**Background**

A small company supplies research labs and training workshops with table-top robot arms. Its users change the arm's layout between experiments and often swap a worn or damaged section. They need a six-axis collaborative arm, built as a modular kit and delivered with a two-finger gripper. About 40 arms are needed a year.

**Goals**

- Carry 3 kg at the gripper's fingertips anywhere within reach. The gripper itself handles parts up to 0.5 kg; heavier work gets other tools.
- Reach at least 650 mm from the shoulder axis to the tool axis.
- Turn at 120°/s in base and shoulder, 150°/s in the elbow and 180°/s in the three wrist axes.
- Turn at least 1.5 turns end to end in base and wrist, and bend the elbow 140° each way from straight.
- Let one person part and rejoin any two sections without tools, with no more than 120 N of hand force.

**Constraints**

- The arm, with gripper and mounting, weighs no more than 25 kg.
- It stands within 225 mm square on a flat table that has two rows of three M6 threads, rows 166 mm apart and threads 83 mm apart.
- The controller in the table gives 48 V DC, 400 W continuous, on an L-coded M12 cable, and data with two stop lines on an A-coded M12 cable.
- No cable runs outside between the base and the tool connectors.
- The tool flange follows ISO 9409-1-50-4-M6, with 24 V and 2 A beside it.
- Either stop line alone removes all motor torque. The arm then holds its pose with its load, and the tool stays powered.
- Contact with people stays within ISO/TS 15066.
- It works indoors at 10 to 35 °C.

# The design

## What the payload asks of each joint

The worst case is a level arm with the wrist tilted so that the fingertips lie as far out as they can. The links below give 300 + 249 + √(180² + 302²) = 901 mm from the shoulder axis. The payload alone then asks 3 × 9.81 × 0.90 = 26.5 Nm. With the arm's own weight I estimate 85 Nm at the shoulder and 17 Nm at the first wrist axis. An emergency stop at full reach is harder: about 170 Nm of torque and 200 Nm of tilt on a large joint. These estimates are to be tested.

Two joint sizes cover this: large for axes 1 to 3, small for 4 to 6.

## Plain drives between passive elbows

| Choice | Alternative | Why it loses |
|---|---|---|
| Straight drives joined by passive elbows | Drive built into each elbow | Fewer joints to part, but a new layout needs new housings |
| Motor's tail reaches into the next module | Whole drive between its two faces | A large drive grows from 64 to 135 mm, and the shoulder offset from 188 to 259 mm |
| V-clamp with toggle latch | Bolted flanges | Every change needs a key |
| | Threaded ring | 14 kN on a 48 mm radius at friction 0.15 asks 100 Nm in the thread alone |
| Cycloidal reducer with its own output bearing | Planetary | 3 arcminutes of play is 0.8 mm at 900 mm |
| | Strain wave set | Also precise, but a plain set needs a separate bearing for the tilt |

Two elbow legs of 62 mm and a 176 mm tube make the 300 mm upper arm. A 126 mm tube makes the 249 mm forearm. Axis 5 adds 180 mm, so the reach to the tool axis is 729 mm.

## One clamp for sixteen couplings

Each coupling has two tapered flanges, a pilot and hardened pins: eight in a large one, two in a small one. They are set unevenly, so a module fits one way only.

Five nested disc springs at 557 N each pull the clamp with about 2800 N. With 15° flanks and dry friction of 0.12, the squeeze is 2 × 2800 / tan(15° + 6.8°) ≈ 14 kN; I count 13.7. A large coupling lifts at 13.7 kN × 46 mm / 2 = 315 Nm, against 200. If friction failed, 170 Nm would put 494 N on each of the eight pins, at 43 mm radius.

The latch pulls 7.5 mm outside the middle of the clamp's section, which gives about 310 MPa beside the lug. 6061-T6 yields near 275 MPa, so the clamp is 7075-T6, which yields near 500. The lever's line of pull passes 0.6 mm inside its pivot, so it stays shut, and a turning catch locks it.

## Torque through motor, reducer, brake and screws

Both reducers are 99:1; I take 75% efficiency.

| | Large | Small |
|---|---|---|
| Load to hold (estimate) | 85 Nm | 17 Nm |
| Reducer, rated / peak | 87 / 150 Nm | 21 / 40 Nm |
| Motor × 99 × 0.75 | 1.24 Nm gives 92 | 0.3 Nm gives 22.3 |
| The same at peak current | 2.2 Nm gives 163 | 0.6 Nm gives 44.6 |
| Motor speed at the fastest joint | 2475 of 2500 rpm | 2970 of 3000 rpm |
| Brake × 99 | 139 Nm | 35 Nm |
| Case screws slip (3.3 kN each, friction 0.15) | 16 M3 at 38.5 mm: 305 Nm | 8 M3 at 27 mm: 107 Nm |
| Flange screws slip (6 kN each) | 12 M4 at 27.5 mm: 297 Nm | 6 M4 at 19.5 mm: 105 Nm |

At peak current both motors exceed their reducers' peak, so the controller must cap the current to keep within 150 and 40 Nm.

The load runs from the reducer's case straight into the motor housing; the outer drum is only a sleeve. Two tangs in a slot join the motor shaft to the reducer, so each shaft runs in its own bearings.

The link tubes are lightly loaded. The upper arm, 86 mm across with a 3 mm wall, sees 200 Nm × 43 mm / 674,500 mm⁴ = 13 MPa.

## Materials and processes at 40 arms a year

| Pieces | Material | Process | What it asks of the shape |
|---|---|---|---|
| Foot, motor housings, drums, link tubes, tool adapter | 6061-T6 | Turned, then drilled or milled | Round forms; pin holes reamed with the spindle clocked to the pilot |
| Output flanges | 7075-T6 | Turned, drilled | Reducer pilot and coupling on one axis |
| Clamp halves | 7075-T6 | Turned ring, milled, slit as a pair | Both halves share one groove |
| Levers | 7075-T6 | Milled | A flat outline with a fork |
| Elbows | A356 | Sand-cast, ends machined | One core, 4 mm walls, stock on three ends |
| Caps, rings, plug stands | PA12 | Nylon powder printing | No tooling for three cap shapes |
| Motor shafts | 42CrMo4 | Turned, slotted, ground | Relief at each ground shoulder |
| Tail sleeves | C45 | Turned, flats milled | Two bores on one axis, for shaft and bearing |
| Latch loops, hinge links | 42CrMo4 | Laser-cut, reamed | Flat profiles |

Reducers, motors, brakes, encoders, bearings, connectors, disc springs and the gripper are bought. The reducers are hollow versions made to order.

## Leads that pass every joint

Three leads run the length of the arm: 48 V, its return, and data with the stop lines. Every coupling has a blind-mate plug and socket, so no lead crosses one. In each drive the leads pass a tube, 18 or 10 mm in bore, laid round its bore and back as slack for a turn each way. The only outside lead runs from the adapter to the gripper.

One stop line feeds the gate drivers, the other the buffer for the gate signals. Each must also hold on a switch of its own in every brake's supply, one behind the other, so that cutting either line drops the brakes without firmware; as drawn, only the buffer's line does. The 48 V stays on for the tool.

## Building and servicing

The stator is bonded into its housing, and shaft, bearings and end shield follow. The reducer goes on while the shaft is turned until the tangs drop in. Drum, output flange with cable tube, brake, encoders, board and cover complete the drive, which is run in alone. Elbows and tubes are closed modules, coupled from the base outward. The latch's tension screw is set with a key at first assembly; later swaps need none. Bearings slide in their housing seats, so a drive comes apart again.

## Check against the brief

| Target | Verdict |
|---|---|
| 3 kg payload | To be tested: 85 of 87 Nm and 17 of 21 Nm are estimates, and the large joint has only 2% to spare |
| Gripper, 0.5 kg parts | Met: it is sold for 0.7 kg, so it can't use the arm's full rating |
| Reach 650 mm | Met: 729 mm |
| Speeds | Base and shoulder: met, 1980 of 2500 rpm. Elbow and wrist: not shown, with only 1% spare in motor speed, which the voltage lost along the leads can use up. That loss must be worked out and the motors' windings chosen for it |
| Joint travel | Base and last two wrist axes: met, two turns. First wrist axis: missed, since the wrist can't swing back past the arm's elbow; their middles would lie 249 − 180 = 69 mm apart, and their radii add up to 94 mm. So length must move from the upper arm's tube to the forearm's; the reach stays 729 mm, but the elbow joint carries more. Moving 50 mm isn't enough by itself: the latch lever at the last drive would still graze the elbow and its cap, and the upper arm, then 250 mm long, would still strike the table when swung down, as the 300 mm one does now, since the shoulder axis stands only 10 + 60 + 64 + 62 = 196 mm above it. How much must move, where that latch sits and how far the shoulder may swing are still to be worked out together. The tool stands out 302 mm from axis 5 and would still strike the arm, so the controller must then let the wrist past only with the tool turned outward, away from the forearm. Elbow: met. Its joint allows 160°, but there the wrist would lie 249 × sin 20° = 85 mm from the upper arm's middle, with radii of 86 mm together, so the controller stops it at 150° |
| Parting without tools, 120 N | No tools: met at all sixteen couplings; only the foot and the gripper are screwed on. Force: about 95 N to shut, to be tested. Weight counts too: 120 N lifts 12 kg, and most of the arm's 21.5 kg rests on the first coupling, so outer sections must come off first |
| 25 kg | Met: about 21.5 kg as drawn, over my 18.75 kg estimate |
| 225 mm square, table threads | Met: 200 mm plate, six M6 screws |
| 48 V, 400 W | To be tested: one large joint at 87 Nm and 120°/s takes 243 W at its motor's shaft, so the controller limits combined moves to what 400 W allows |
| M12 inlets, no outside cables | Met: L-coded and A-coded inlets in the foot, all leads inside up to the tool sockets |
| ISO tool flange; 24 V, 2 A | Flange met: four M6 on a 50 mm circle, 31.5 mm recess, 6 mm pin hole. The supply is sized for 2.5 A; its heat is to be tested |
| Stop and hold | Torque: met, either line alone removes it. Hold: missed as drawn, for want of a second brake switch. The brakes give 1.6 and 2 times the estimated load, to be tested. Each stop line must hold on its own switch in every brake's supply: with only the buffer line's switch, as drawn, a cut in the gate drivers' line alone would leave the brake to the board's firmware, and if that hung, the arm would fall. Freeing a brake by hand therefore takes a feed of its own, on the data socket's fifth pole. The controller's cable must still be checked for that core; without it no brake can be freed by hand |
| ISO/TS 15066 | To be tested: contact is sensed from motor current and two encoders per joint, without a torque sensor. At full reach 120°/s moves the fingertips at 1.9 m/s, too fast for a blow to the chest, so the controller must cap the speed near people; the cap is still to be worked out |
| 10 to 35 °C | To be tested: the joint's rated 87 Nm asks 15.5 kPa of the large air gap, near the 16 a shut housing allows |

The trade-offs are plain. The reducers' ratings and stiffness must be confirmed by their maker, and 170 Nm exceeds the large ones' 150 Nm peak, so it must be agreed as a rare shock. I estimate 1.4 mm of sag under 3 kg and a first mode near 9 Hz, both to be tested. Another need of safety is missed: no switch tells the controller that a latch is shut. A section left unlatched can fall on its user, so each coupling needs a switch that only a shut latch closes, and the controller must keep the motors off until all sixteen are closed; that costs another core in the data lead, read by the last drive's board. No cable may run outside, so it must still be checked that the switches fit inside the flanges.

I haven't yet put the longer forearm, the latch switches, or the second stop-line switch for the brakes and their release feed into the model that follows. All hold up its release: the switches and the release feed because someone could be hurt, the forearm because the brief asks for that travel.

design.py (build123d, millimetres) builds the pieces and their assembly, and ends with product, the parts list, where each made piece names the folder of its shop programs. Its other words: bodies: what moves as one, the first standing still; joins: how the copies of a body hold; joints: a tree, each at 0 in the pose drawn; couples: gears, screws, belts and cables; cables: drawn only; order: each copy with the way it comes from, and how far; show: about six seconds of the product at work; stands: false if it is held, hung or bolted down; mounted: what a wall, door or bench holds; yearly: how many are made in a year; spec: the ratings, loads, sizes and flows of such a product; drives: what moves each axis; tools: tool points with their payload; tolerances: datums, sizes and fits that matter, by piece. Part 1 of 3:

FILE: design.py
"""A modular six-axis collaborative arm with a two-finger gripper."""

from dataclasses import dataclass
from functools import cache
from math import acos, atan2, cos, degrees, hypot, radians, sin, sqrt, tan

from build123d import *


TURNS = (195.5, 159, -101, 189.5, -90, 108)
RANGES = ([-376, 344], [-339, 381], [-239, 81], [-369, 351], [-360, 360], [-360, 360])  # two turns each, the elbow 160 each way from straight

# Base plate and foot
PLATE, PLATE_T, PLATE_CORNER, PLATE_PITCH, PLATE_SUNK = 200, 10, 3, 166, 6.2
PLATE_ROWS, LEVEL_PITCH = (58, 67, 76), 11
PLATE_EDGE = 0.4  # both rims and the mouths of the counterbores are broken
TABLE_SCREW_L = 16
TABLE = Pos(0, 0, TABLE_SCREW_L - PLATE_T + PLATE_SUNK)  # the table's top, over the tips of the screws that go into it
FOOT_R, FOOT_RIM, FOOT_H, FOOT_BOLT_R, FOOT_SEAT, FOOT_POCKET = 75, 12, 60, PLATE_ROWS[1], 8, 12
FOOT_ROOM_R, FOOT_ROOM_H, FOOT_BAY_R, FOOT_BAY_Z, FOOT_BAY_H = 56, 14, 51.5, 22, 39
INLET_X, INLET_Y, INLET_Z, INLET_SEAT = 13, 57, 30, 23  # two M12 connectors at the rear, with room for a socket wrench

# Coupling: two tapered flanges with a pilot and hardened index pins, under a V-clamp whose groove has a dry PTFE film (friction 0.12).
# A pull of 2800 N squeezes them with 13.7 kN: a large one then lifts at 315 Nm and slips at 210, against 200 and 170 in an emergency stop at full reach.
# Its eight pins bear 170 Nm without any friction, at 75 MPa on their lands. A small one lifts at 260 Nm and slips at 175
NECK, FLANGE_TIP, FLANGE_RISE, FLANK = 9.3, 2.5, 3.5, 15  # each flange is gauged over its flank to 0.01
FLANGE_ROOT = FLANGE_TIP + FLANGE_RISE * tan(radians(FLANK))
FACE_RELIEF = 0.2  # the faces bear only on their rims, right under the clamp
PILOT_H, PILOT_LEAD, PILOT_WALL, RECESS, WEB, PLAY = 4.5, 0.8, 3, 4.7, 4, 0.02
# A module is centred before its pins touch, and clocked before its contacts do. Behind a drive or a tube, where the plug stands beside the axis,
# the motor's can or the plug's stand centres it, and longer guide pins keep the socket's nose clear of the plug while it is turned
INDEX_IN, INDEX_OUT, GUIDE_OUT, INDEX_LEAD = 6.5, 3.5, 5.5, 0.8
INDEX_PLAY, INDEX_POSITION = 0.06, 0.03  # the play of a pin's nose takes up the position zones of both its holes, so any two modules go together
PRESS, LIGHT_PRESS, RUN = 0.02, 0.01, 0.03  # a reamed hole under and over its pin
M6_OVER = 0.005  # a hardened pin over its name; in a light press it goes in with retaining compound

# Bus connector in each coupling: a shrouded plug on the male side and a socket on the female one, each clocked by two uneven ears.
# Its pins slide in floating sleeves and push on nothing, so the halves may stand 1.5 nearer or further apart than drawn; what places them strays by 1.2 at worst
PLUG_R, PLUG_HOLE_R, PLUG_FLANGE, PLUG_EAR_R, PLUG_EARS, PLUG_TOP, PLUG_BACK = 7.5, 7.75, 1.5, 2.8, (-10.5, 11.5), 4.2, 7
SOCKET_NOSE_R, SOCKET_PLAY, SOCKET_BACK, SOCKET_POCKET_R = 5.5, 0.3, 3.1, 14.5
WINDOW, NOSE_IN, CONTACT_IN, CONTACT_D, SHROUD_LEAD = 1.5, 3.9, 2.7, 2, 0.8
SOCKET_Z = PLUG_TOP + WINDOW + PLUG_FLANGE  # from the plug's seat to the socket's
LEAD_PLUG_R, LEAD_PLUG_KEY, LEAD_PLUG_L = 4.6, 3.8, 4.5  # at the back of both, for the keyed plug of the leads, 9 across
POWER_PINS, POWER_PIN_HOLE = ((-2.5, 0), (2.5, 0)), 1.6
TAIL_X, TAIL_H = 16, 11.5  # behind a drive or a tube the plug stands beside the axis, this far over the board
STAND_WALL, STAND_EAR_R, STAND_SEAT, STAND_SCREW_HOLE, STAND_LID = 1.75, PLUG_EAR_R + 1, 4, 1.7, 3  # the printed stands that carry it on a tube, and its socket in a cap

# Clamp and toggle latch; x counts from the clamp's outer radius, y from its middle toward the lever.
CLAMP_W, TONGUE, FORK, NOSE_W, CORNER = 18, 6, 6.2, 12, 1.6
PULL_X, OVER_CENTRE, CRANK = 4.4, 0.6, 9  # the loop pulls inside the pivot and keeps the lever shut; on greased pins 45 N under its tab open it, and a palm's 95 N shut it
PIVOT_X, PIVOT_Y, PIVOT_D, PIN_D = PULL_X + OVER_CENTRE, 13.5, 4, 3
HOOK_BACK, HOOK_END, LUG_Y, LUG_END, LUG_X, LUG_CORNER = -2, 3.5, 9.5, 18, 9, 3  # the keeper's tip stands 2.9 short of the tongue
LOOP_Y, LOOP_R, LOOP_T, LOOP_BAR, LOOP_PLAY = PIVOT_Y + CRANK, 3.3, 6, 7, 0.6
NOSE_R, FORK_END, NOSE_END, LEVER_T, LEVER_GAP = 3.2, 19.2, 27.3, 3, 1.5
TAB_L, TAB_GAP, TAB_T, TAB_BLEND, FOOT_L, FOOT_RAMP = 16, 8.5, 2.5, 8, 2, 3.5
HINGE_X, HINGE_Y, KNUCKLE_R, HINGE_SLIT, HINGE_NOTCH_R = 0.3, 5, 3.3, 3, 2.2
LINK_R, LINK_T, LINK_SLOT, LINK_SLOT_R, LINK_SLOT_X = 2.8, 6, 6.4, 12.5, 7
# Inside the loop, disc springs 12 x 4.2 x 0.6 on a keeper: four packs of five, on a hard washer. Each disc is pressed 0.3 of its 0.4 (557 N, 1380 MPa at OM),
# and the pull stays within 13% on any pair of flanges
PACKS, NESTED, SPRING_R, SPRING_HOLE_R, SPRING_T, SPRING_CONE, SPRING_SEAT = 4, 5, 6, 2.1, 0.6, 0.4, 12.5
SPRING_TRAVEL, THRUST_R, THRUST_T = 1.2, 4.5, 0.8
SPRING_FREE = THRUST_T + PACKS * (NESTED * SPRING_T + SPRING_CONE)
SPRING_L = SPRING_FREE - SPRING_TRAVEL
KEEPER_D, KEEPER_R, KEEPER_HEAD, KEEPER_SEAT, CLIP_D, CLIP_T, CLIP_SLACK = 4, 3.75, 3.2, 2.3, 3.2, 0.6, 0.3
# The ball end of the screw in the loop's crossbar hooks into the keeper's cone. The screw is set until shutting the lever lifts the keeper's clip 1.5 off the lug,
# which shows the pull at a glance
TAKE_UP, TENSION_D, TENSION_L = 1.5, 3, 10
# A button on a post in a notch of the lever's edge turns over the lever and locks it; a wave washer keeps it where it is set
CATCH_BACK, NOTCH_L, NOTCH_W, PAD_H, PAD_W = 26, 10, 6.5, LEVER_GAP + LEVER_T + 0.2, 6
CATCH_NOSE, CATCH_TAIL, CATCH_W, CATCH_T, CATCH_HOLE, CATCH_WASHER = 8, 3, 6, 1.5, 2.7, 0.5

# Elbow and cap
ELBOW_WALL, ELBOW_BLEND, BOSS_R, BOSS_H = 4, 3, 4.5, 12
CAP_TILT, CAP_H, CAP_SEAT, CAP_SKIN, RING_H, LAMP_SEAT = 22, 10, 2.5, 2.5, 3, 3.6
RING_PLAY, LAMP_HOLE, CAP_SCREW_HOLE, CAP_SCREW_SINK = 0.3, 5.4, 3.1, 5.4
PEG_X, PEG_IN, PEG_D, PEG_HOLE, PEG_L = -8, 5, 2.8, 3, 3  # two pegs locate the cap, and with it the socket

# Link tubes
UPPER_ARM_L, UPPER_ARM_R, FOREARM_L, FOREARM_R, FLARE = 176, 43, 126, 37.5, 22
LINK_WALL, SOCKET_PLATE_T = 3, 3

# Drive: heights over the output face that both sizes share
DRUM_Z, HUB_Z, WEB_Z, CASE_Z, TUBE_Z, TUBE_SEAT_END = 10, 10.5, 13.2, 15.5, 13.5, 19.5
# The reducer is a TwinSpin cycloidal bearing reducer in a hollow-shaft version, sealed and greased for life; the rollers between its case and hub are the joint's bearing.
# It is made to order; its sizes, mass and ratings are estimates, to be agreed with its maker
RATIO, CASE_SPIGOT, CASE_COVER, HUB_PILOT_R, TUBE_SEAT_WALL, INPUT_WALL, REDUCER_GAP = 99, 3, 4, 15, 2, 3, 0.3
# Two tangs in the reducer's input shaft run in a slot across the motor shaft's end, on molybdenum paste; their play lets each shaft run in its own bearings
INPUT_DEPTH, STUB_PLAY, SLOT_W, SLOT_DEPTH, TANG_PLAY, END_ROOM = 7, 0.2, 6, 4, 0.1, 0.5
BOND, SNUG = 0.025, 0.005  # gap of a bonded seat, and of an H7 seat round the reducer's spigot or a bearing
FLANGE_SUNK, FLANGE_SCREW_L, HUB_THREAD, SOCKET_THREAD = 1.5, 12, 9, 3.3  # the output flange's screws carry the torque by friction, and one diamond pin clocks it on the hub
CORD, CORD_GROOVE, CORD_DEPTH = 1, 1.35, 0.75
RIM_T, BEARING_LIP, SHIELD_T, EAR_T, BRAKE_SPIGOT, RELIEF, LEAD_SLOT = 2, 1.5, 4.5, 2, 1.5, 1.2, 6
# The front bearing holds the motor shaft one way and the rear one the other, each from a shoulder of the shaft
# to a shoulder of the housing or the shield; a laminated shim behind the rear one is peeled until the shaft has 0.03 of end play
BEARING_SHIM = 0.6
AIR_GAP, OVERHANG = 0.5, 1
# Each encoder ring stops on a laminated shim, which is peeled to that drive's posts and gives the sensor its gap within 0.05
SENSOR_GAP, SENSOR_H, MOTOR_RING_SHIM, OUTPUT_RING_SHIM = 0.3, 0.7, 0.5, 0.7
SLEEVE_GRIP, SLEEVE_FLAT, TAIL_BEARING_W, RING_HUB, RING_SCREW_L = 9, 0.6, 4, 3.2, 3
READER_T, SPACER_L, BOARD_T, BOARD_HOLE_R, BOARD_SCREW_HOLE, POST_AF = 1, 5, 1.6, 6, 2.7, 4.5
GROMMET_WALL, GROMMET_LIP = 1.5, 1.2
COVER_ROOM, COVER_WALL, COVER_LID = 8, 0.8, 1.5
BRIDGE_L, BRIDGE_W, BRIDGE_T = 23, 10, 6  # an aluminium bar and a soft pad lead the transistors' heat into the cover
POWER_PORT, DATA_PORT = 15.5, 13  # mouths of the board's sockets
BUS_LEADS = ((2.9, 195), (2.9, 100), (2, 310))  # 48 V, its return and data: diameter, and angle in the grommet
BUS_LEAD_R, BUS_LAY = 2.4, 200  # they are laid this far round the cable tube and back, which is slack for a turn each way
SEAM_BAND_W, SEAM_BAND_T = 10, 0.3  # a glossy band round the output end of each drum

# Tool adapter, with a flange to ISO 9409-1-50-4-M6: rim 63 h8, recess 31.5 H7, pin hole 6 H7
ADAPTER_L, ADAPTER_R, OUTLET_Z, OUTLET_ANGLES = 55, 36, 34, (90, 0)
ADAPTER_HOLE_R, ADAPTER_STEP_R, ADAPTER_STEP, ADAPTER_POCKET = 12, 29, 2.6, 5.9
# Each tool socket sits in a plate on a flat of the adapter. Its lead leaves the bore above the drive's cover and runs down under the plate, clear of the drive however the adapter is turned
OUTLET_FLAT, OUTLET_T, OUTLET_W, OUTLET_END, OUTLET_CORNER, OUTLET_SCREWS = ADAPTER_R - 1, 5, 19, 8, 2, ((-9, 7), (-9, -7))
DUCT_Z, DUCT_D, DUCT_W, DUCT_DEPTH, TERMINAL_D, TERMINAL_SUNK = 52, 3, 5, 2, 9, 1.5
TOOL_LEAD_D, BUSH_L = 1.6, 5  # a silicone bush takes each lead through the wall
ISO_CIRCLE_R, ISO_RIM_R, ISO_RIM, ISO_RECESS_R, ISO_RECESS, ISO_PIN = 25, 31.5, 12, 15.75, 6, 6  # inside the gripper's head
ISO_Z = ADAPTER_L + ISO_RIM

# Gripper; z counts from the adapter's shoulder
GRIPPER_R, GRIPPER_TOP, GRIPPER_BAND, GRIPPER_L = 39, 22, 28, 98
GRIPPER_W, GRIPPER_TIP_W, GRIPPER_D, MOUNT_R, MOUNT_T = 66, 58, 42, 33, GRIPPER_TOP - ISO_RIM
JAW_Z, JAW_STROKE, FINGER_SCREW_X, FINGER_SCREW_Y = GRIPPER_L + 2, 6, 17.5, 4
PINION_R, RACK_Z, RACK_H = 4, GRIPPER_L - 7.9, 3
GRIP_TURN = int(degrees(JAW_STROKE / PINION_R))
FINGER_IN, FINGER_FACE, FINGER_OUT, FINGER_W, FINGER_BASE, FINGER_L = 13.5, 21, 29.5, 16, 12, 34

PITCH = {2.5: 0.45, 3: 0.5, 4: 0.7, 5: 0.8, 6: 1, 8: 1, 12: 1}  # M8 and M12 are the connectors' fine threads
CLEARANCE = {2.5: 2.9, 3: 3.4, 4: 4.5, 5: 5.5, 6: 6.6, 8: 9}
HEAD = {2.5: 4.5, 3: 5.5, 4: 7, 5: 8.5, 6: 10, 8: 13}


@dataclass(frozen=True)
class Size:
    """One size of the kit: its drive, elbow and clamp."""

    name: str
    r: float  # drum and elbow
    length: float  # drive, from face to face
    leg: float  # elbow, from its corner to each face
    ring_r: float  # ring on the cap
    ring_in: float
    lever_end: float  # degrees from the slit
    # the inside of the drive
    pilot_r: float
    index_d: int
    index_angles: tuple  # uneven, so that a module goes on one way only
    hub_r: float  # the reducer's output
    case_r: float
    spigot_r: float
    joint_z: float  # the reducer's case and the motor housing meet here, centred by the case's spigot
    front_z: float  # the motor's front bearing
    torques: tuple  # (rated, peak) of the joint, and the tilting moment that the reducer bears
    bearing: str
    journal_r: float
    bearing_r: float
    bearing_w: float
    boss_r: float  # round each motor bearing
    stator_r: float
    gap_r: float
    rotor_r: float
    stack: float
    winding: float
    can_r: float
    brake_r: float
    brake_l: float
    track_r: float  # between the two encoder rings
    post_r: float
    shield_screw_r: float
    tube_r: float
    sleeve_r: float
    tail_bearing: str
    tail_bearing_r: float
    screws: int  # between output flange and hub
    housing_screw: tuple  # (circle radius, count, length), through the drum's web and the reducer's case
    flange_screw_r: float

    tip_r = property(lambda s: s.r - 1.5)
    neck_r = property(lambda s: s.tip_r - FLANGE_RISE)
    index_r = property(lambda s: (s.neck_r + s.pilot_r) / 2)
    clamp_r = property(lambda s: s.r + 1.5)
    reducer_end = property(lambda s: s.joint_z + CASE_SPIGOT)
    hub_end = property(lambda s: s.reducer_end - CASE_COVER - REDUCER_GAP)
    input_floor = property(lambda s: s.reducer_end - INPUT_DEPTH)
    shaft_z = property(lambda s: s.input_floor + END_ROOM)
    front_end = property(lambda s: s.front_z + s.bearing_w)
    rotor_z = property(lambda s: s.front_end + 2)
    stack_z = property(lambda s: s.rotor_z - OVERHANG)
    stack_end = property(lambda s: s.stack_z + s.stack)
    rotor_end = property(lambda s: s.stack_end - OVERHANG)
    pocket_z = property(lambda s: s.stack_z - s.winding - 1)
    rear_z = property(lambda s: s.rotor_end + 1)
    can_end = property(lambda s: s.stack_end + s.winding + 2.5)
    brake_z = property(lambda s: s.can_end + SHIELD_T)
    brake_end = property(lambda s: s.brake_z + s.brake_l)
    shaft_end = property(lambda s: s.brake_z + 6)
    tail_z = property(lambda s: s.brake_end)
    sleeve_end = property(lambda s: s.tail_z + TAIL_BEARING_W)
    ring_z = property(lambda s: s.brake_end + 0.5)
    ring_seat = property(lambda s: s.sleeve_end + MOTOR_RING_SHIM)
    track_z = property(lambda s: s.brake_end + 7)
    tube_end = property(lambda s: s.track_z + 3.3)
    reader_z = property(lambda s: s.track_z + SENSOR_GAP + SENSOR_H)
    board_z = property(lambda s: s.reader_z + READER_T + SPACER_L)
    board_top = property(lambda s: s.board_z + BOARD_T)
    lid_z = property(lambda s: s.board_top + COVER_ROOM)
    tail_seat = property(lambda s: s.board_top + TAIL_H - PLUG_TOP - s.length)  # of a plug over the rear face
    board_r = property(lambda s: s.post_r + 3.25)
    cover_r = property(lambda s: s.pilot_r - 0.2)
    post_l = property(lambda s: s.reader_z - s.brake_z - EAR_T)
    input_bore = property(lambda s: s.journal_r - 0.5)
    input_r = property(lambda s: s.input_bore + INPUT_WALL)
    shaft_bore = property(lambda s: s.tube_r + 0.5)
    race_r = property(lambda s: s.journal_r + 0.32 * (s.bearing_r - s.journal_r))
    tail_lip_r = property(lambda s: (s.tube_r + s.tail_bearing_r) / 2 + 0.2)
    bearing_seat_r = property(lambda s: s.bearing_r + SNUG)
    brake_bore = property(lambda s: s.sleeve_r + 2.5)
    lead_r = property(lambda s: s.brake_r + 2)


LARGE = Size(
    name="Large", r=51, length=64, leg=62, ring_r=45, ring_in=37.5, lever_end=88,
    pilot_r=40, index_d=4, index_angles=(0, 45, 90, 135, 180, 225, 255, 315),
    hub_r=31.5, case_r=42.5, spigot_r=34, joint_z=47.5, front_z=55.5, torques=(87, 150, 220),
    bearing="6805", journal_r=12.5, bearing_r=18.5, bearing_w=7, boss_r=21,
    stator_r=34.5, gap_r=24.5, rotor_r=15, stack=20, winding=5, can_r=39.5, brake_r=30, brake_l=14, track_r=17.5, post_r=35.5, shield_screw_r=36.6,
    tube_r=10, sleeve_r=15, tail_bearing="6704", tail_bearing_r=13.5,
    screws=12, housing_screw=(38.5, 16, 40), flange_screw_r=27.5)
SMALL = Size(
    name="Small", r=43, length=58, leg=61, ring_r=37, ring_in=29.5, lever_end=90,
    pilot_r=32.5, index_d=3, index_angles=(90, 255),
    hub_r=22.5, case_r=30, spigot_r=23, joint_z=37.5, front_z=44.5, torques=(21, 40, 60),
    bearing="6803", journal_r=8.5, bearing_r=13, bearing_w=5, boss_r=15,
    stator_r=25, gap_r=17, rotor_r=11, stack=10, winding=3.5, can_r=31, brake_r=21, brake_l=11, track_r=13, post_r=28, shield_screw_r=28,
    tube_r=6, sleeve_r=10.3, tail_bearing="6701", tail_bearing_r=9,
    screws=6, housing_screw=(27, 8, 30), flange_screw_r=19.5)


@dataclass(frozen=True)
class Elbow:
    """A barrel with a leaning cap, and a branch at right angles."""

    name: str
    barrel: Size  # its female coupling
    branch: Size  # its male coupling
    r: float
    cap_z: float  # cap seat over the corner
    cap_shift: float  # cap face toward the branch
    cap_screws: tuple  # (x, y) on the seat

    leg = property(lambda e: e.barrel.leg)
    ring_r = property(lambda e: e.branch.ring_r)
    ring_in = property(lambda e: e.branch.ring_in)
    cap_pegs = property(lambda e: [(PEG_X, side * (e.r - PEG_IN)) for side in (1, -1)])


LARGE_ELBOW = Elbow("Large", LARGE, LARGE, LARGE.r, 36, 0, ((0, 48), (0, -48)))
REDUCING_ELBOW = Elbow("Reducing", LARGE, SMALL, 45, 27, 6, ((0, 40.5), (0, -40.5)))
SMALL_ELBOW = Elbow("Small", SMALL, SMALL, SMALL.r, 27.5, 7, ((0, 40), (0, -40), (-39, 0)))

UP, DOWN = (Align.CENTER, Align.CENTER, Align.MIN), (Align.CENTER, Align.CENTER, Align.MAX)


# ---------------------------------------------------------------- sketches and holes

def polar(r, angle):
    return r * cos(radians(angle)), r * sin(radians(angle))


def circle_of(r, count, start=0):
    return [polar(r, start + 360 * k / count) for k in range(count)]


def chamfered(outline):
    """An outline of (r, z) and (r, z, chamfer) corners, as plain points."""
    points = []
    for k, (r, z, *size) in enumerate(outline):
        if not size:
            points.append((r, z))
            continue
        for other in (outline[k - 1], outline[(k + 1) % len(outline)]):
            share = size[0] / hypot(other[0] - r, other[1] - z)
            points.append((r + (other[0] - r) * share, z + (other[1] - z) * share))
    return points


def half_section(outline, plane=Plane.XZ):
    with BuildSketch(plane) as sketch:
        Polygon(*chamfered(outline), align=None)
    return sketch.sketch


def band(inner, outer, z0, z1, edge=0.3):
    """The outline of a plain ring with broken edges."""
    return [(inner, z0, edge), (outer, z0, edge), (outer, z1, edge), (inner, z1, edge)]


def keyed_circle(r, flat, z):
    with BuildSketch(Plane.XY.offset(z)) as sketch:
        Circle(r)
        with Locations((flat + r, 0)):
            Rectangle(2 * r, 2 * r, mode=Mode.SUBTRACT)
    return sketch.sketch


def two_flats(r, flat, z):
    with BuildSketch(Plane.XY.offset(z)) as sketch:
        Circle(r)
        Rectangle(2 * flat, 2 * r, mode=Mode.INTERSECT)
    return sketch.sketch


@dataclass
class Holes:
    """Like holes from the face at height z; way is 1 if they run up from it, -1 if down."""

    kind: str  # "drill", "flat" (with a flat floor), "tap" or "ream"
    d: float
    spots: list
    z: float
    way: int
    depth: float
    through: bool = False
    counterbore: tuple = ()  # (diameter, depth)

    pitch = property(lambda h: PITCH[h.d])
    pilot = property(lambda h: round(h.d - h.pitch, 2) if h.kind == "tap" else round(h.d - 0.2, 1) if h.kind == "ream" else h.d)
    drilled = property(lambda h: h.depth + (0 if h.through else 3 * h.pitch if h.kind == "tap" else 0.6 * (h.kind == "ream")))


def screw_holes(size, spots, z, way, depth, sunk=0):
    return Holes("drill", CLEARANCE[size], spots, z, way, depth, True, (HEAD[size] + 0.5, sunk) if sunk else ())


def drill(*tables, on=Location()):
    """Cuts the holes out of the part that is being built."""
    for h in tables:
        steps = [(h.d, h.depth)]
        if h.drilled > h.depth:
            steps.append((h.pilot, h.drilled))
        if h.counterbore:
            steps.append(h.counterbore)
        for d, depth in steps:
            with Locations(*[on * Pos(x, y, h.z) for x, y in h.spots]):
                Cylinder(d / 2, depth, align=UP if h.way > 0 else DOWN, mode=Mode.SUBTRACT)


def turned(outline, holes=()):
    with BuildPart() as part:
        revolve(half_section(outline), Axis.Z)
        drill(*holes)
    return part.part


# ---------------------------------------------------------------- coupling

def female_flange(s):
    return [(s.pilot_r, FACE_RELIEF, 0.5), (s.neck_r - FACE_RELIEF, FACE_RELIEF), (s.neck_r, 0), (s.tip_r, 0, 0.3), (s.tip_r, FLANGE_TIP), (s.neck_r, FLANGE_ROOT)]


def male_flange(s, z):
    return [(s.neck_r, z - FLANGE_ROOT), (s.tip_r, z - FLANGE_TIP), (s.tip_r, z, 0.3), (s.pilot_r - PLAY, z), (s.pilot_r - PLAY, z + PILOT_H, PILOT_LEAD)]


def plug_seat(s, z):
    """The web inside the pilot."""
    return [(s.pilot_r - PILOT_WALL, z + PILOT_H, 0.3), (s.pilot_r - PILOT_WALL, z), (PLUG_HOLE_R, z, 0.3), (PLUG_HOLE_R, z - WEB)]


PLUG_SPOTS, SOCKET_SPOTS = [(x, 0) for x in PLUG_EARS], [(0, y) for y in PLUG_EARS]
SOCKET_SEAT = [(PLUG_HOLE_R, HUB_Z, 0.3), (PLUG_HOLE_R, SOCKET_Z, 0.3), (SOCKET_POCKET_R, SOCKET_Z), (SOCKET_POCKET_R, RECESS, 0.3)]
SOCKET_HOLES = Holes("tap", 2.5, SOCKET_SPOTS, SOCKET_Z, 1, HUB_Z - SOCKET_Z, True)


def plug_holes(z):
    return Holes("tap", 2.5, PLUG_SPOTS, z, -1, WEB, True)


def index_spots(s):
    return [polar(s.index_r, angle) for angle in s.index_angles]


def female_holes(s):
    return Holes("ream", s.index_d, index_spots(s), 0, 1, GUIDE_OUT + 0.5)


def male_holes(s, z):
    return Holes("ream", s.index_d - LIGHT_PRESS, index_spots(s), z, -1, INDEX_IN)


def index_pin(s, out):
    """Its tapered nose is relieved toward the pilot and away from it, so that it fits closely only round the circle."""
    r, shank, nose = s.index_d / 2, (s.index_d + M6_OVER) / 2, (s.index_d - INDEX_PLAY) / 2
    with BuildPart() as part:
        revolve(half_section([(0, -INDEX_IN), (shank, -INDEX_IN, 0.3), (shank, 0), (nose, 0), (nose, out, INDEX_LEAD), (0, out)]), Axis.Z)
        with GridLocations(3.3 * r, 0, 2, 1):
            Box(2 * r, 2 * r, out, align=UP, mode=Mode.SUBTRACT)
    return part.part


def clamp_outline(s):
    """The turned ring that both halves are cut from."""
    half, bore, root, outside = CLAMP_W / 2, s.neck_r + 0.3, s.tip_r + 0.4, s.clamp_r + LUG_X + 2
    mouth, floor = (FLANGE_TIP + (s.tip_r - r) * tan(radians(FLANK)) for r in (bore, root))
    return [(bore, -half, 0.3), (outside, -half), (outside, half), (bore, half, 0.3), (bore, mouth), (root, floor), (root, -floor), (bore, -mouth)]


def round_band(s, length):
    """So much of the band, in degrees."""
    return degrees(length / s.clamp_r)


def catch_angle(s):
    return s.lever_end - round_band(s, CATCH_BACK)


def catch_seat(s):
    """On the post at the band's edge: x points across the lever, z outward."""
    return Rot(0, 0, catch_angle(s)) * Location(Plane((s.clamp_r + PAD_H, 0, (CLAMP_W - PAD_W) / 2), x_dir=(0, 0, -1), z_dir=(1, 0, 0)))


def line_of_pull(s, y):
    """z points along it, toward the lever."""
    return Location(Plane((s.clamp_r + PULL_X, y, 0), x_dir=(-1, 0, 0), z_dir=(0, 1, 0)))


def clamp_plan(s):
    """The ring before it is slit, seen along its axis: the band, the latch's lugs, the catch's post and the hinge's knuckles."""
    r, crest, ramp = s.clamp_r, s.clamp_r + HINGE_X + KNUCKLE_R, 2 * HINGE_Y + 2
    with BuildSketch() as plan:
        Circle(r)
        with Locations((r, (HOOK_BACK + LUG_END) / 2)):
            Rectangle(2 * LUG_X, LUG_END - HOOK_BACK)
        with PolarLocations(r, 1, catch_angle(s)):
            Rectangle(2 * PAD_H, PAD_W)
        fillet([v for v in plan.vertices() if abs(hypot(v.X, v.Y) - r) < 0.01], CORNER)
        fillet(plan.vertices().group_by(Axis.X)[-1].sort_by(Axis.Y)[-1], LUG_CORNER)
        root = -sqrt(r**2 - ramp**2)
        Polygon((root, ramp), (-crest, HINGE_Y + 1.5), (-crest, -HINGE_Y - 1.5), (root, -ramp), align=None)
        with Locations((-crest, 0)):
            Circle(HINGE_NOTCH_R, mode=Mode.SUBTRACT)
    return plan.sketch


def hinge_spots(s):
    return [(-s.clamp_r - HINGE_X, y) for y in (HINGE_Y, -HINGE_Y)]


def clamp_holes(s):
    return [Holes("ream", PIVOT_D + RUN, [(s.clamp_r + PIVOT_X, PIVOT_Y)], TONGUE / 2, -1, TONGUE, True), Holes("ream", PIN_D + RUN, hinge_spots(s), CLAMP_W / 2, -1, CLAMP_W, True)]


KEEPER_HOLES = [Holes("flat", SPRING_SEAT, [(0, 0)], -SPRING_FREE, 1, SPRING_FREE), Holes("ream", KEEPER_D, [(0, 0)], 0, 1, HOOK_END - HOOK_BACK, True)]
CATCH_SCREW_HOLE = Holes("tap", 2.5, [(0, 0)], 0, -1, 5)


def clamp_half(s, side):
    """Side 1 carries the lever on a tongue, and the catch; side -1 has the hook lug, which carries the keeper and its springs."""
    lug_w, end, far = (TONGUE, LUG_Y, 2 * s.clamp_r) if side > 0 else (NOSE_W, HOOK_END, -2 * s.clamp_r)
    with BuildPart() as part:
        extrude(clamp_plan(s), CLAMP_W / 2, both=True)
        with BuildSketch(Plane.XY.offset(lug_w / 2), Plane.XY.offset(-lug_w / 2 - CLAMP_W)):
            with Locations((s.clamp_r, 0)):
                Rectangle(3 * LUG_X, 3 * LUG_END)
            Circle(s.clamp_r, mode=Mode.SUBTRACT)
        extrude(amount=CLAMP_W, mode=Mode.SUBTRACT)
        with BuildSketch(Plane.XY.offset(CLAMP_W / 2 - PAD_W)):  # the catch's post stands at one edge only
            with PolarLocations(s.clamp_r, 1, catch_angle(s)):
                Rectangle(3 * PAD_H, 3 * PAD_W)
            Circle(s.clamp_r, mode=Mode.SUBTRACT)
        extrude(amount=-CLAMP_W, mode=Mode.SUBTRACT)
        revolve(half_section(clamp_outline(s)), Axis.Z, mode=Mode.INTERSECT)
        with BuildSketch():  # the two slits
            slit = side * HINGE_SLIT / 2
            Polygon((-abs(far), slit), (0, slit), (0, end), (abs(far), end), (abs(far), far), (-abs(far), far), align=None)
        extrude(amount=CLAMP_W, both=True, mode=Mode.INTERSECT)
        with Locations((-s.clamp_r - LINK_SLOT_X, 0, 0)):
            Cylinder(LINK_SLOT_R, LINK_SLOT, mode=Mode.SUBTRACT)
        drill(*clamp_holes(s))
        if side > 0:
            drill(CATCH_SCREW_HOLE, on=catch_seat(s))
        else:
            drill(*KEEPER_HOLES, on=line_of_pull(s, HOOK_BACK))
    return part.part


def over_band(s, back, height):
    """The point that lies so far back from the lever's tip, and so high over the band."""
    return Vector(*polar(s.clamp_r + height, s.lever_end - round_band(s, back)))


def lever_plan(s):
    """The lever seen along its pins: it rises over the loop's pin, follows the band, stops on a foot, and ends in a raised tab."""
    inner, outer = s.clamp_r + LEVER_GAP, s.clamp_r + LEVER_GAP + LEVER_T
    pivot, pin = Vector(s.clamp_r + PIVOT_X, PIVOT_Y), Vector(s.clamp_r + PULL_X, LOOP_Y)
    along = lambda angle, r: Vector(*polar(r, angle))
    blend = degrees(atan2(pin.Y, pin.X) + acos((outer - NOSE_R) / pin.length))
    slope, root = degrees(atan2(pivot.X - pin.X, pin.Y - pivot.Y)), degrees(atan2(pivot.Y, pivot.X))
    rise, top, tip = over_band(s, TAB_L + FOOT_L, LEVER_GAP + LEVER_T), over_band(s, 0, TAB_GAP + TAB_T), over_band(s, 0, TAB_GAP)
    toe, heel, ankle = over_band(s, TAB_L, 0), over_band(s, TAB_L + FOOT_L, 0), over_band(s, TAB_L + FOOT_L + FOOT_RAMP, LEVER_GAP)
    with BuildSketch() as plan:
        with BuildLine():
            Line(along(2 * root, inner), pivot + along(180 + root, NOSE_R))
            ThreePointArc(pivot + along(180 + root, NOSE_R), pivot + along(270, NOSE_R), pivot + along(slope, NOSE_R))
            Line(pivot + along(slope, NOSE_R), pin + along(slope, NOSE_R))
            RadiusArc(pin + along(slope, NOSE_R), pin + along(blend, NOSE_R), -NOSE_R)
            Line(pin + along(blend, NOSE_R), along(blend, outer))
            RadiusArc(along(blend, outer), rise, -outer)
            RadiusArc(rise, top, -TAB_L - TAB_T)
            Line(top, tip)
            RadiusArc(tip, toe, TAB_L)
            RadiusArc(toe, heel, s.clamp_r)
            Line(heel, ankle)
            RadiusArc(ankle, along(2 * root, inner), inner)
        make_face()
        fillet(plan.vertices().sort_by_distance(rise)[0], TAB_BLEND)
        fillet(plan.vertices().sort_by_distance((top + tip) / 2)[:2], 1)
    return plan.sketch


def lever_holes(s):
    return [Holes("ream", d + RUN, [(s.clamp_r + x, y)], NOSE_W / 2, -1, NOSE_W, True) for d, x, y in ((PIVOT_D, PIVOT_X, PIVOT_Y), (PIN_D, PULL_X, LOOP_Y))]


def lever(s):
    with BuildPart() as part:
        extrude(lever_plan(s), CLAMP_W / 2, both=True)
        with Locations(*[(s.clamp_r, 0, side * (NOSE_W + CLAMP_W) / 2) for side in (1, -1)]):
            Box(30, 2 * NOSE_END, CLAMP_W, mode=Mode.SUBTRACT)
        with Locations((s.clamp_r, 0, 0)):
            Box(30, 2 * FORK_END, FORK, mode=Mode.SUBTRACT)
        with Locations(Rot(0, 0, catch_angle(s)) * Pos(s.clamp_r, 0, CLAMP_W / 2)):
            Box(20, NOTCH_L, NOTCH_W, align=DOWN, mode=Mode.SUBTRACT)
        drill(*lever_holes(s))
    return part.part


KEEPER_Y = HOOK_BACK - SPRING_L
KEEPER_GROOVE = HOOK_END - HOOK_BACK + SPRING_FREE + CLIP_SLACK  # the clip keeps the springs on when the latch is open
BALL_Y = KEEPER_Y - KEEPER_HEAD + KEEPER_SEAT - sqrt(2) * TENSION_D / 2
LOOP_BACK = KEEPER_Y - KEEPER_HEAD - TAKE_UP - LOOP_BAR
LOOP_END = Location(Plane((LOOP_BACK, 0, LOOP_T / 2), x_dir=(0, 1, 0), z_dir=(-1, 0, 0)))
LOOP_SIDE = Location(Plane((LOOP_Y, CLAMP_W / 2, LOOP_T / 2), x_dir=(1, 0, 0), z_dir=(0, 1, 0)))
TENSION_HOLE, LOOP_PIN_HOLE = Holes("tap", TENSION_D, [(0, 0)], 0, -1, LOOP_BAR, True), Holes("ream", PIN_D - LIGHT_PRESS, [(0, 0)], 0, -1, CLAMP_W, True)


def keeper_outline():
    stem, groove, groove_end = (KEEPER_D - 0.05) / 2, KEEPER_GROOVE, KEEPER_GROOVE + CLIP_T + 0.05
    return [(0, KEEPER_SEAT - KEEPER_HEAD), (KEEPER_SEAT, -KEEPER_HEAD), (KEEPER_R, -KEEPER_HEAD, 0.3), (KEEPER_R, 0), (stem, 0), (stem, groove), (CLIP_D / 2, groove),
            (CLIP_D / 2, groove_end), (stem, groove_end), (stem, groove_end + 1, 0.3), (0, groove_end + 1)]


def make_keeper():
    return turned(keeper_outline())


def make_spring_stack():  # the washer and the packs are drawn as one piece, as fitted
    """Both end packs bear with their bores, on the washer and on the keeper's head."""
    pitch, pack, web = (SPRING_L - THRUST_T) / PACKS, NESTED * SPRING_T, 0.3
    cone = pitch - pack
    inside, outside = [(SPRING_HOLE_R, 0)], [(THRUST_R, 0), (THRUST_R, THRUST_T), (SPRING_HOLE_R + web, THRUST_T), (SPRING_R, THRUST_T + cone)]
    for k in range(1, PACKS):
        rim, r, root = (inside, SPRING_HOLE_R, SPRING_R - web) if k % 2 else (outside, SPRING_R, SPRING_HOLE_R + web)
        rim += [(r, THRUST_T + k * pitch - cone), (root, THRUST_T + k * pitch), (r, THRUST_T + k * pitch + cone)]
    return turned([*outside, (SPRING_R, SPRING_L - cone), (SPRING_HOLE_R + web, SPRING_L), (SPRING_HOLE_R, SPRING_L), *inside[::-1]])


def make_tension_screw():
    """Its origin is the middle of its ball end."""
    r = TENSION_D / 2
    with BuildPart() as part:
        Sphere(r, arc_size1=0, align=None)
        Cylinder(r, TENSION_L - r, align=DOWN)
        with BuildSketch(Plane.XY.offset(r - TENSION_L)):
            RegularPolygon(r / 2, 6, major_radius=False)
        extrude(amount=2, mode=Mode.SUBTRACT)
    return part.part


def catch_plan():
    with BuildSketch() as plan:
        with Locations(((CATCH_NOSE - CATCH_TAIL) / 2, 0)):
            SlotOverall(CATCH_NOSE + CATCH_TAIL, CATCH_W)
        Circle(CATCH_HOLE / 2, mode=Mode.SUBTRACT)
    return plan.sketch


def make_safety_catch():
    with BuildPart() as part:
        extrude(catch_plan(), CATCH_T)
    return part.part


def loop_plan():
    """The loop lies flat: x runs along the pull toward the lever, y along the pins."""
    end, inside = LOOP_Y + LOOP_R, NOSE_W + LOOP_PLAY
    with BuildSketch() as plan:
        with Locations(((LOOP_BACK + end) / 2, 0)):
            RectangleRounded(end - LOOP_BACK, CLAMP_W, 1)
        with Locations((LOOP_BACK + LOOP_BAR + end, 0)):
            RectangleRounded(2 * end, inside, 1.5, mode=Mode.SUBTRACT)
    return plan.sketch


def make_latch_loop():
    with BuildPart() as part:
        extrude(loop_plan(), LOOP_T)
        drill(TENSION_HOLE, on=LOOP_END)
        drill(LOOP_PIN_HOLE, on=LOOP_SIDE)
    return part.part


def link_plan():
    with BuildSketch() as plan:
        SlotCenterToCenter(2 * HINGE_Y, 2 * LINK_R, rotation=90)
    return plan.sketch


LINK_HOLES = Holes("ream", PIN_D - LIGHT_PRESS, circle_of(HINGE_Y, 2, 90), LINK_T, -1, LINK_T, True)


def make_hinge_link():
    with BuildPart() as part:
        extrude(link_plan(), LINK_T)
        drill(LINK_HOLES)
    return part.part


# ---------------------------------------------------------------- base

PLATE_SCREWS = [(x * PLATE_PITCH / 2, y * PLATE_PITCH / 2) for x in (-1, 1) for y in (-1, 0, 1)]
# Two small threads beside each of them, along the rim, take levelling screws
LEVEL_SPOTS = [(x + dx, y + dy) for x, y in PLATE_SCREWS for dx, dy in circle_of(LEVEL_PITCH, 4) if abs(max(abs(x + dx), abs(y + dy)) - PLATE_PITCH / 2) < 0.01]


def plate_holes():
    return [Holes("tap", 6, [p for r in PLATE_ROWS for p in circle_of(r, 4, 45)], PLATE_T, -1, PLATE_T, True),
            Holes("ream", 6 - PRESS, [p for r in PLATE_ROWS for p in circle_of(r, 3, 30)], PLATE_T, -1, PLATE_T, True),
            screw_holes(6, PLATE_SCREWS, PLATE_T, -1, PLATE_T, PLATE_SUNK), Holes("tap", 3, LEVEL_SPOTS, PLATE_T, -1, PLATE_T, True)]


def plate_plan():
    with BuildSketch() as plan:
        RectangleRounded(PLATE, PLATE, PLATE_CORNER)
    return plan.sketch


def make_base_plate():
    with BuildPart() as part:
        extrude(plate_plan(), PLATE_T)
        chamfer(part.edges().filter_by(Plane.XY), PLATE_EDGE)
        drill(*plate_holes())
        chamfer(part.edges().filter_by(GeomType.CIRCLE).group_by(Axis.Z)[-1].group_by(SortBy.RADIUS)[-1], PLATE_EDGE)
    return part.part


def foot_outline():
    s, shoulder = LARGE, FOOT_H - NECK
    return [(FOOT_ROOM_R, 0, 0.5), (FOOT_R, 0, 0.5), (FOOT_R, FOOT_RIM), (s.r, shoulder), (s.neck_r, shoulder), *male_flange(s, FOOT_H),
            *plug_seat(s, FOOT_H), (s.pilot_r - 3, FOOT_H - WEB), (s.pilot_r - 3, shoulder - 3), (FOOT_BAY_R, FOOT_BAY_H), (FOOT_BAY_R, FOOT_BAY_Z), (FOOT_ROOM_R, FOOT_ROOM_H)]


FOOT_BOLTS, FOOT_DOWELS = circle_of(FOOT_BOLT_R, 4, 45), circle_of(FOOT_BOLT_R, 3, 30)[:2]
INLET_HOLES = Holes("tap", 12, [(-INLET_X, INLET_Z), (INLET_X, INLET_Z)], INLET_Y, -1, 17, True)
REAR = Location(Plane((0, 0, 0), x_dir=(-1, 0, 0), z_dir=(0, 1, 0)))


def foot_holes():
    return [male_holes(LARGE, FOOT_H), plug_holes(FOOT_H), screw_holes(6, FOOT_BOLTS, 0, 1, FOOT_SEAT), Holes("ream", 6 + RUN, FOOT_DOWELS, 0, 1, 8)]


def make_foot():
    with BuildPart() as part:
        revolve(half_section(foot_outline()), Axis.Z)
        with BuildSketch(Plane.XY.offset(FOOT_SEAT)):
            with PolarLocations(FOOT_BOLT_R + 10, 4, 45):
                SlotCenterToCenter(20, FOOT_POCKET)
        extrude(amount=FOOT_H, mode=Mode.SUBTRACT)
        drill(*foot_holes())
        drill(INLET_HOLES, Holes("drill", INLET_SEAT, INLET_HOLES.spots, INLET_Y, 1, 20), on=REAR)
    return part.part


# ---------------------------------------------------------------- drive: pieces that are made

def housing_spots(s):
    r, count, _ = s.housing_screw
    return circle_of(r, count, 180 / count)


def flange_spots(s):
    return circle_of(s.flange_screw_r, s.screws)


def dowel_seat(s):
    """Between two of the flange's screws; x points outward."""
    return Rot(0, 0, 180 / s.screws) * Pos(s.flange_screw_r, 0, HUB_Z)


def dowel_spots(s):
    return [tuple(dowel_seat(s).position)[:2]]


def shield_spots(s):
    return circle_of(s.shield_screw_r, 4, 22.5)


def post_spots(s):
    return circle_of(s.post_r, 4, 45)


def output_flange_outline(s):
    """Its pilot centres it in the reducer's hub, and the neck behind that takes the cable tube."""
    boss, pilot, neck, seat = s.hub_r + 1, HUB_PILOT_R - PLAY, s.tube_r + TUBE_SEAT_WALL, s.tube_r + BOND
    bore = s.tube_r - 1
    socket = [(bore, TUBE_Z), (bore, HUB_Z, 0.3), *SOCKET_SEAT] if bore < PLUG_HOLE_R else [(PLUG_HOLE_R, TUBE_Z, 0.3), *SOCKET_SEAT[1:]]
    return [*female_flange(s), (s.neck_r, NECK, 0.3), (boss, NECK), (boss, HUB_Z, 0.3), (pilot, HUB_Z), (pilot, TUBE_Z, 0.6), (neck, TUBE_Z), (neck, TUBE_SEAT_END, 0.5),
            (seat, TUBE_SEAT_END, 0.5), (seat, TUBE_Z), *socket, (s.pilot_r, RECESS)]


def output_flange_holes(s):
    return [female_holes(s), screw_holes(4, flange_spots(s), RECESS, 1, HUB_Z - RECESS, FLANGE_SUNK),
            Holes("ream", s.index_d - PRESS, dowel_spots(s), RECESS, 1, HUB_Z - RECESS, True), Holes("tap", 2.5, SOCKET_SPOTS, SOCKET_Z, 1, SOCKET_THREAD)]


def drum_outline(s):
    """A sleeve round the reducer: its web is clamped on the case, and its skirt is centred on the motor housing's rim."""
    end, skirt, bore = s.length - NECK - 0.2, s.tip_r + 0.1, s.hub_r + 1
    return [(s.neck_r, DRUM_Z, 0.3), (s.r, DRUM_Z, 0.3), (s.r, end, 0.3), (skirt, end, 0.5), (skirt, CASE_Z, 1), (bore, CASE_Z, 0.3), (bore, WEB_Z, 0.3), (s.neck_r, WEB_Z)]


def drum_holes(s):
    return [screw_holes(3, housing_spots(s), WEB_Z, 1, CASE_Z - WEB_Z)]


def motor_housing_outline(s):
    seat, groove, bore, lip = s.spigot_r + SNUG, s.spigot_r + CORD_GROOVE, s.stator_r + BOND, s.bearing_r - 2.5
    floor, wall, shoulder = s.joint_z + CORD_DEPTH, s.front_z - BEARING_LIP, s.length - NECK
    *flange, pilot_end = male_flange(s, s.length)
    return [(lip, wall, 0.3), (seat, wall), (seat, floor, 0.3), (groove, floor), (groove, s.joint_z), (s.case_r, s.joint_z, 0.4), (s.case_r, shoulder - RIM_T),
            (s.tip_r, shoulder - RIM_T, 0.4), (s.tip_r, shoulder), (s.neck_r, shoulder), *flange, pilot_end[:2],
            (s.can_r, s.length + PILOT_H + s.pilot_r - s.can_r), (s.can_r, s.can_end, 0.3), (bore, s.can_end, 0.5), (bore, s.stack_z),
            (s.stator_r - 1, s.stack_z), (s.stator_r - 1, s.front_end), (s.bearing_seat_r, s.front_end, 0.4), (s.bearing_seat_r, s.front_z), (lip, s.front_z)]


def motor_housing_holes(s):
    """From the front: the threads that hold the reducer. From the rear: index pins and end shield."""
    return [Holes("tap", 3, housing_spots(s), s.joint_z, 1, WEB_Z + s.housing_screw[2] + 1 - s.joint_z),
            male_holes(s, s.length), Holes("tap", 2.5, shield_spots(s), s.can_end, -1, 7)]


def motor_housing(s):
    with BuildPart() as part:
        revolve(half_section(motor_housing_outline(s)), Axis.Z)
        with BuildSketch(Plane.XY.offset(s.pocket_z)):  # room for the end winding
            Circle(s.stator_r - 1)
            Circle(s.boss_r, mode=Mode.SUBTRACT)
        extrude(amount=s.front_end - s.pocket_z, mode=Mode.SUBTRACT)
        drill(*motor_housing_holes(s))
    return part.part

def end_shield_outline(s):
    mouth, step, spigot, floor, lip = s.rear_z + 1, s.can_end - 1.5, s.stator_r + BOND - SNUG, s.rear_z + s.bearing_w + BEARING_SHIM, s.bearing_r - 2.5
    seat, rim = s.bearing_seat_r, s.cover_r - COVER_WALL - PLAY  # the rim centres the cover
    brake, brake_floor = s.brake_bore + 2, s.brake_z - BRAKE_SPIGOT - 0.1
    return [(seat, mouth, 0.4), (s.boss_r, mouth, 0.3), (s.boss_r, step), (spigot, step, 0.4), (spigot, s.can_end), (rim, s.can_end, 0.3),
            (rim, s.brake_z, 0.5), (brake, s.brake_z, 0.3), (brake, brake_floor), (lip, brake_floor), (lip, floor), (seat, floor)]


def end_shield_holes(s):
    return [screw_holes(2.5, shield_spots(s), s.brake_z, -1, SHIELD_T), Holes("tap", 2.5, post_spots(s), s.brake_z, -1, SHIELD_T, True)]


def end_shield(s):
    with BuildPart() as part:
        revolve(half_section(end_shield_outline(s)), Axis.Z)
        with BuildSketch(Plane.XY.offset(s.can_end - 1.5)):  # way for the motor's lead
            with Locations((0, s.lead_r + 10)):
                SlotCenterToCenter(20, LEAD_SLOT, rotation=90)
        extrude(amount=SHIELD_T + 1.5, mode=Mode.SUBTRACT)
        drill(*end_shield_holes(s))
    return part.part


def ground_seats(s):
    """(radius, from, to): the two k5 journals, each up to the relief at its shoulder."""
    journal = s.journal_r + 0.005
    return (journal, s.front_z - 0.5, s.front_end - RELIEF), (journal, s.rear_z + RELIEF, s.shaft_end)


def motor_shaft_outline(s, stock=0):
    """With this much stock on the seats that are ground."""
    (journal, nose, front), (_, rear, tail) = ground_seats(s)
    stub, shoulder, collar, relief, seat = s.input_bore - STUB_PLAY / 2, s.race_r - 0.1, s.rotor_r + 1, s.journal_r - 0.2, journal + stock
    return [(s.shaft_bore, s.shaft_z, 0.3), (stub, s.shaft_z, 0.5), (stub, nose), (seat, nose, 0.3 + stock), (seat, front), (relief, front), (relief, s.front_end),
            (shoulder, s.front_end), (shoulder, s.front_end + 0.6), (collar, s.front_end + 0.6), (collar, s.rotor_z), (s.rotor_r - BOND, s.rotor_z),
            (s.rotor_r - BOND, s.rotor_end, 0.3), (shoulder, s.rotor_end), (shoulder, s.rear_z), (relief, s.rear_z), (relief, rear), (seat, rear),
            (seat, tail, 0.3 + stock), (s.shaft_bore, tail, 0.3)]


def motor_shaft(s):
    with BuildPart() as part:
        revolve(half_section(motor_shaft_outline(s)), Axis.Z)
        with Locations((0, 0, s.shaft_z)):  # drives the reducer
            Box(2 * s.journal_r, SLOT_W, SLOT_DEPTH, align=UP, mode=Mode.SUBTRACT)
    return part.part


def tail_sleeve_outline(s):
    front, grip, seat = s.shaft_end - SLEEVE_GRIP, s.journal_r - SNUG, s.tail_bearing_r - SNUG
    return [(grip, front, 0.4), (s.sleeve_r, front, 0.3), (s.sleeve_r, s.sleeve_end, 0.3), (seat, s.sleeve_end, 0.3), (seat, s.tail_z),
            (s.tail_lip_r, s.tail_z), (s.tail_lip_r, s.shaft_end), (grip, s.shaft_end)]


def tail_sleeve(s):
    """Pressed on the motor shaft with retaining compound: it holds the cable tube's ball bearing, and its flats drive the brake disc and the encoder ring."""
    with BuildPart() as part:
        revolve(half_section(tail_sleeve_outline(s)), Axis.Z)
        with Locations(*[(side * (s.sleeve_r - SLEEVE_FLAT + 2), 0, s.brake_z) for side in (1, -1)]):
            Box(4, 2 * s.sleeve_r, s.sleeve_end - s.brake_z, align=UP, mode=Mode.SUBTRACT)
    return part.part


def cable_tube_outline(s):
    return band(s.tube_r - 1, s.tube_r, TUBE_Z, s.tube_end)


def tail_cover_outline(s):
    mouth, bore, top = s.can_end + 0.5, s.cover_r - COVER_WALL, s.lid_z + COVER_LID
    return [(bore, mouth, 0.3), (s.cover_r, mouth), (s.cover_r, top, 0.8), (0, top), (0, s.lid_z), (bore, s.lid_z)]


def tail_cover_holes(s):
    top = s.lid_z + COVER_LID
    return [screw_holes(2.5, post_spots(s), top, -1, COVER_LID), Holes("drill", 2 * PLUG_HOLE_R, [(TAIL_X, 0)], top, -1, COVER_LID, True)]


def make_heat_bridge():
    with BuildPart() as part:
        Box(BRIDGE_L, BRIDGE_W, BRIDGE_T, align=DOWN)
    return part.part


def bridge_spot(s):
    """The middle of the six transistors."""
    return 0, s.lead_r - 7.1


def motor_port(s):
    return 0, s.lead_r - 1.2


def brake_port(s):
    return 0, -s.lead_r - 1


def thermistor_port(s):
    return -15.6, s.lead_r - 9.5


def reader_port(s):
    return s.post_r - 4, -12.5


def board_plan(s):
    with BuildSketch() as plan:
        Circle(s.board_r)
        Circle(BOARD_HOLE_R, mode=Mode.SUBTRACT)
        with Locations(*post_spots(s)):
            Circle(BOARD_SCREW_HOLE / 2, mode=Mode.SUBTRACT)
    return plan.sketch


def drive_board(s):
    with BuildPart() as part:
        extrude(board_plan(s), BOARD_T)
        drill(Holes("drill", POWER_PIN_HOLE, [(TAIL_X + x, y) for x, y in POWER_PINS], 0, 1, BOARD_T))
    return part.part


# ---------------------------------------------------------------- drive: units that are bought

def reducer_case(s):  # its ring of needles, the two rows of rollers and the seals are left out
    """The fixed part; the cover at its back is the spigot that centres the motor."""
    bore, shaft_way, cover = s.hub_r + REDUCER_GAP, s.input_r + REDUCER_GAP, s.reducer_end - CASE_COVER
    return turned([(bore, CASE_Z), (s.case_r, CASE_Z, 0.5), (s.case_r, s.joint_z, 0.5), (s.spigot_r, s.joint_z), (s.spigot_r, s.reducer_end, 0.5),
                   (shaft_way, s.reducer_end), (shaft_way, cover), (bore, cover)], [screw_holes(3, housing_spots(s), CASE_Z, 1, s.joint_z - CASE_Z)])


def reducer_hub(s):  # its two flanges, with the two cycloidal discs and their crosses between them, are drawn as one
    """The output, with an H7 recess, threads and a pin hole."""
    shaft_way, neck_way, floor = s.input_r + REDUCER_GAP, s.tube_r + TUBE_SEAT_WALL + END_ROOM, TUBE_Z + END_ROOM
    return turned([(HUB_PILOT_R, HUB_Z, 0.5), (s.hub_r, HUB_Z, 0.5), (s.hub_r, s.hub_end), (shaft_way, s.hub_end),
                   (shaft_way, TUBE_SEAT_END), (neck_way, TUBE_SEAT_END), (neck_way, floor), (HUB_PILOT_R, floor)],
                  [Holes("tap", 4, flange_spots(s), HUB_Z, 1, HUB_THREAD), Holes("ream", s.index_d, dowel_spots(s), HUB_Z, 1, GUIDE_OUT + END_ROOM)])


def reducer_shaft(s):  # its two eccentrics and its bearings are left out
    """The hollow input."""
    start = TUBE_SEAT_END + END_ROOM
    with BuildPart() as part:
        revolve(half_section([(s.shaft_bore, start, 0.5), (s.input_r, start), (s.input_r, s.reducer_end, 0.3), (s.input_bore, s.reducer_end, 0.5),
                              (s.input_bore, s.input_floor), (s.shaft_bore, s.input_floor)]), Axis.Z)
        with BuildSketch(Plane.XY.offset(s.input_floor)):  # the tangs
            Rectangle(2 * s.input_bore + INPUT_WALL, SLOT_W - TANG_PLAY)
            Circle(s.shaft_bore, mode=Mode.SUBTRACT)
        extrude(amount=SLOT_DEPTH)
        chamfer(part.edges().filter_by(Axis.X).group_by(Axis.Z)[-1], 0.6)
    return part.part


def shim_ring(inner_r, outer_r, z, thickness):
    return turned([(inner_r, z), (outer_r, z), (outer_r, z + thickness), (inner_r, z + thickness)])


def shims(s):
    """Each laminated shim of a drive: (inner radius, outer radius, height, thickness as peeled)."""
    return {"bearing shim": (s.bearing_r - 2.5, s.bearing_r - 0.1, s.rear_z + s.bearing_w, BEARING_SHIM),
            "motor ring shim": (s.tail_lip_r, s.sleeve_r - 0.05, s.sleeve_end, MOTOR_RING_SHIM), "output ring shim": (s.tube_r - 1, s.tube_r - 0.05, s.tube_end, OUTPUT_RING_SHIM)}


def shim(s, name):
    return shim_ring(*shims(s)[name])


def ball_ring(s, outer):  # the row of balls is drawn as a bead on the outer ring, which runs in the inner ring's groove
    ball, middle = 0.25 * (s.bearing_r - s.journal_r), s.bearing_w / 2
    with BuildPart() as part:
        revolve(half_section(band(s.race_r + 0.25, s.bearing_r, 0, s.bearing_w) if outer else band(s.journal_r, s.race_r, 0, s.bearing_w)), Axis.Z)
        with Locations((0, 0, middle)):
            Torus(s.race_r + ball / 2, ball if outer else ball + PLAY, mode=Mode.ADD if outer else Mode.SUBTRACT)
    return part.part


def tail_ring(s, outer):
    race = s.tail_lip_r - 0.6
    return turned(band(race + 0.25, s.tail_bearing_r, s.tail_z, s.sleeve_end, 0.2) if outer else band(s.tube_r, race, s.tail_z, s.sleeve_end, 0.2))


def make_grommet():
    """It grips each lead, so that neither twist nor pull reaches the plugs on the board."""
    rim, waist, top = BOARD_HOLE_R + GROMMET_WALL, BOARD_HOLE_R + 0.1, BOARD_T + GROMMET_LIP
    return turned([(0, -GROMMET_LIP), (rim, -GROMMET_LIP, 0.8), (rim, 0), (waist, 0), (waist, BOARD_T), (rim, BOARD_T), (rim, top, 0.8), (0, top)],
                  [Holes("drill", d, [polar(BUS_LEAD_R, angle)], top, -1, top + GROMMET_LIP) for d, angle in BUS_LEADS])


def make_thermal_pad():
    with BuildPart() as part:
        Box(BRIDGE_L, BRIDGE_W, COVER_ROOM - BRIDGE_T, align=UP)
    return part.part


def o_ring(s):
    with BuildPart() as part:
        Torus(s.spigot_r + CORD / 2, CORD / 2)
    return part.part


def seam_band(s):
    return turned([(s.r + t, CASE_Z + side * SEAM_BAND_W / 2) for t, side in ((0, -1), (SEAM_BAND_T, -1), (SEAM_BAND_T, 1), (0, 1))])


def stator(s):
    inner, outer, low, high = s.gap_r + 1.5, s.stator_r - 1.5, s.stack_z - s.winding, s.stack_end + s.winding
    return turned([(inner, low, 1), (outer, low, 1), (outer, s.stack_z), (s.stator_r, s.stack_z, 0.3), (s.stator_r, s.stack_end), (outer, s.stack_end),
                   (outer, high, 0.5), (inner, high, 1), (inner, s.stack_end), (s.gap_r, s.stack_end), (s.gap_r, s.stack_z), (inner, s.stack_z)])


def rotor(s):
    """Its hub lies between the two bearings, and its magnets run the whole length of the stack."""
    recess, rim = s.bearing_r + 0.5, s.gap_r - AIR_GAP
    return turned([(s.rotor_r, s.rotor_z, 0.3), (recess, s.rotor_z), (recess, s.stack_z), (rim, s.stack_z, 0.3),
                   (rim, s.stack_end, 0.3), (recess, s.stack_end), (recess, s.rotor_end), (s.rotor_r, s.rotor_end, 0.3)])


def brake_body(s):
    bore, spigot, z = s.brake_bore, s.brake_bore + 2 - PLAY, s.brake_z
    with BuildPart() as part:
        revolve(half_section([(bore, z - BRAKE_SPIGOT), (spigot, z - BRAKE_SPIGOT, 0.3), (spigot, z), (s.brake_r, z), (s.brake_r, s.brake_end, 0.5), (bore, s.brake_end),
                              (bore, z + 4.1), (s.brake_r - 2, z + 4.1), (s.brake_r - 2, z + 1.9), (bore, z + 1.9)]), Axis.Z)
        with BuildSketch(Plane.XY.offset(z)):
            with PolarLocations((s.brake_r + s.post_r) / 2, 4, 45):
                SlotCenterToCenter(s.post_r - s.brake_r, 6)
            Circle(s.brake_r - 1, mode=Mode.SUBTRACT)
        extrude(amount=EAR_T)
        drill(screw_holes(2.5, post_spots(s), z, 1, EAR_T))
    return part.part
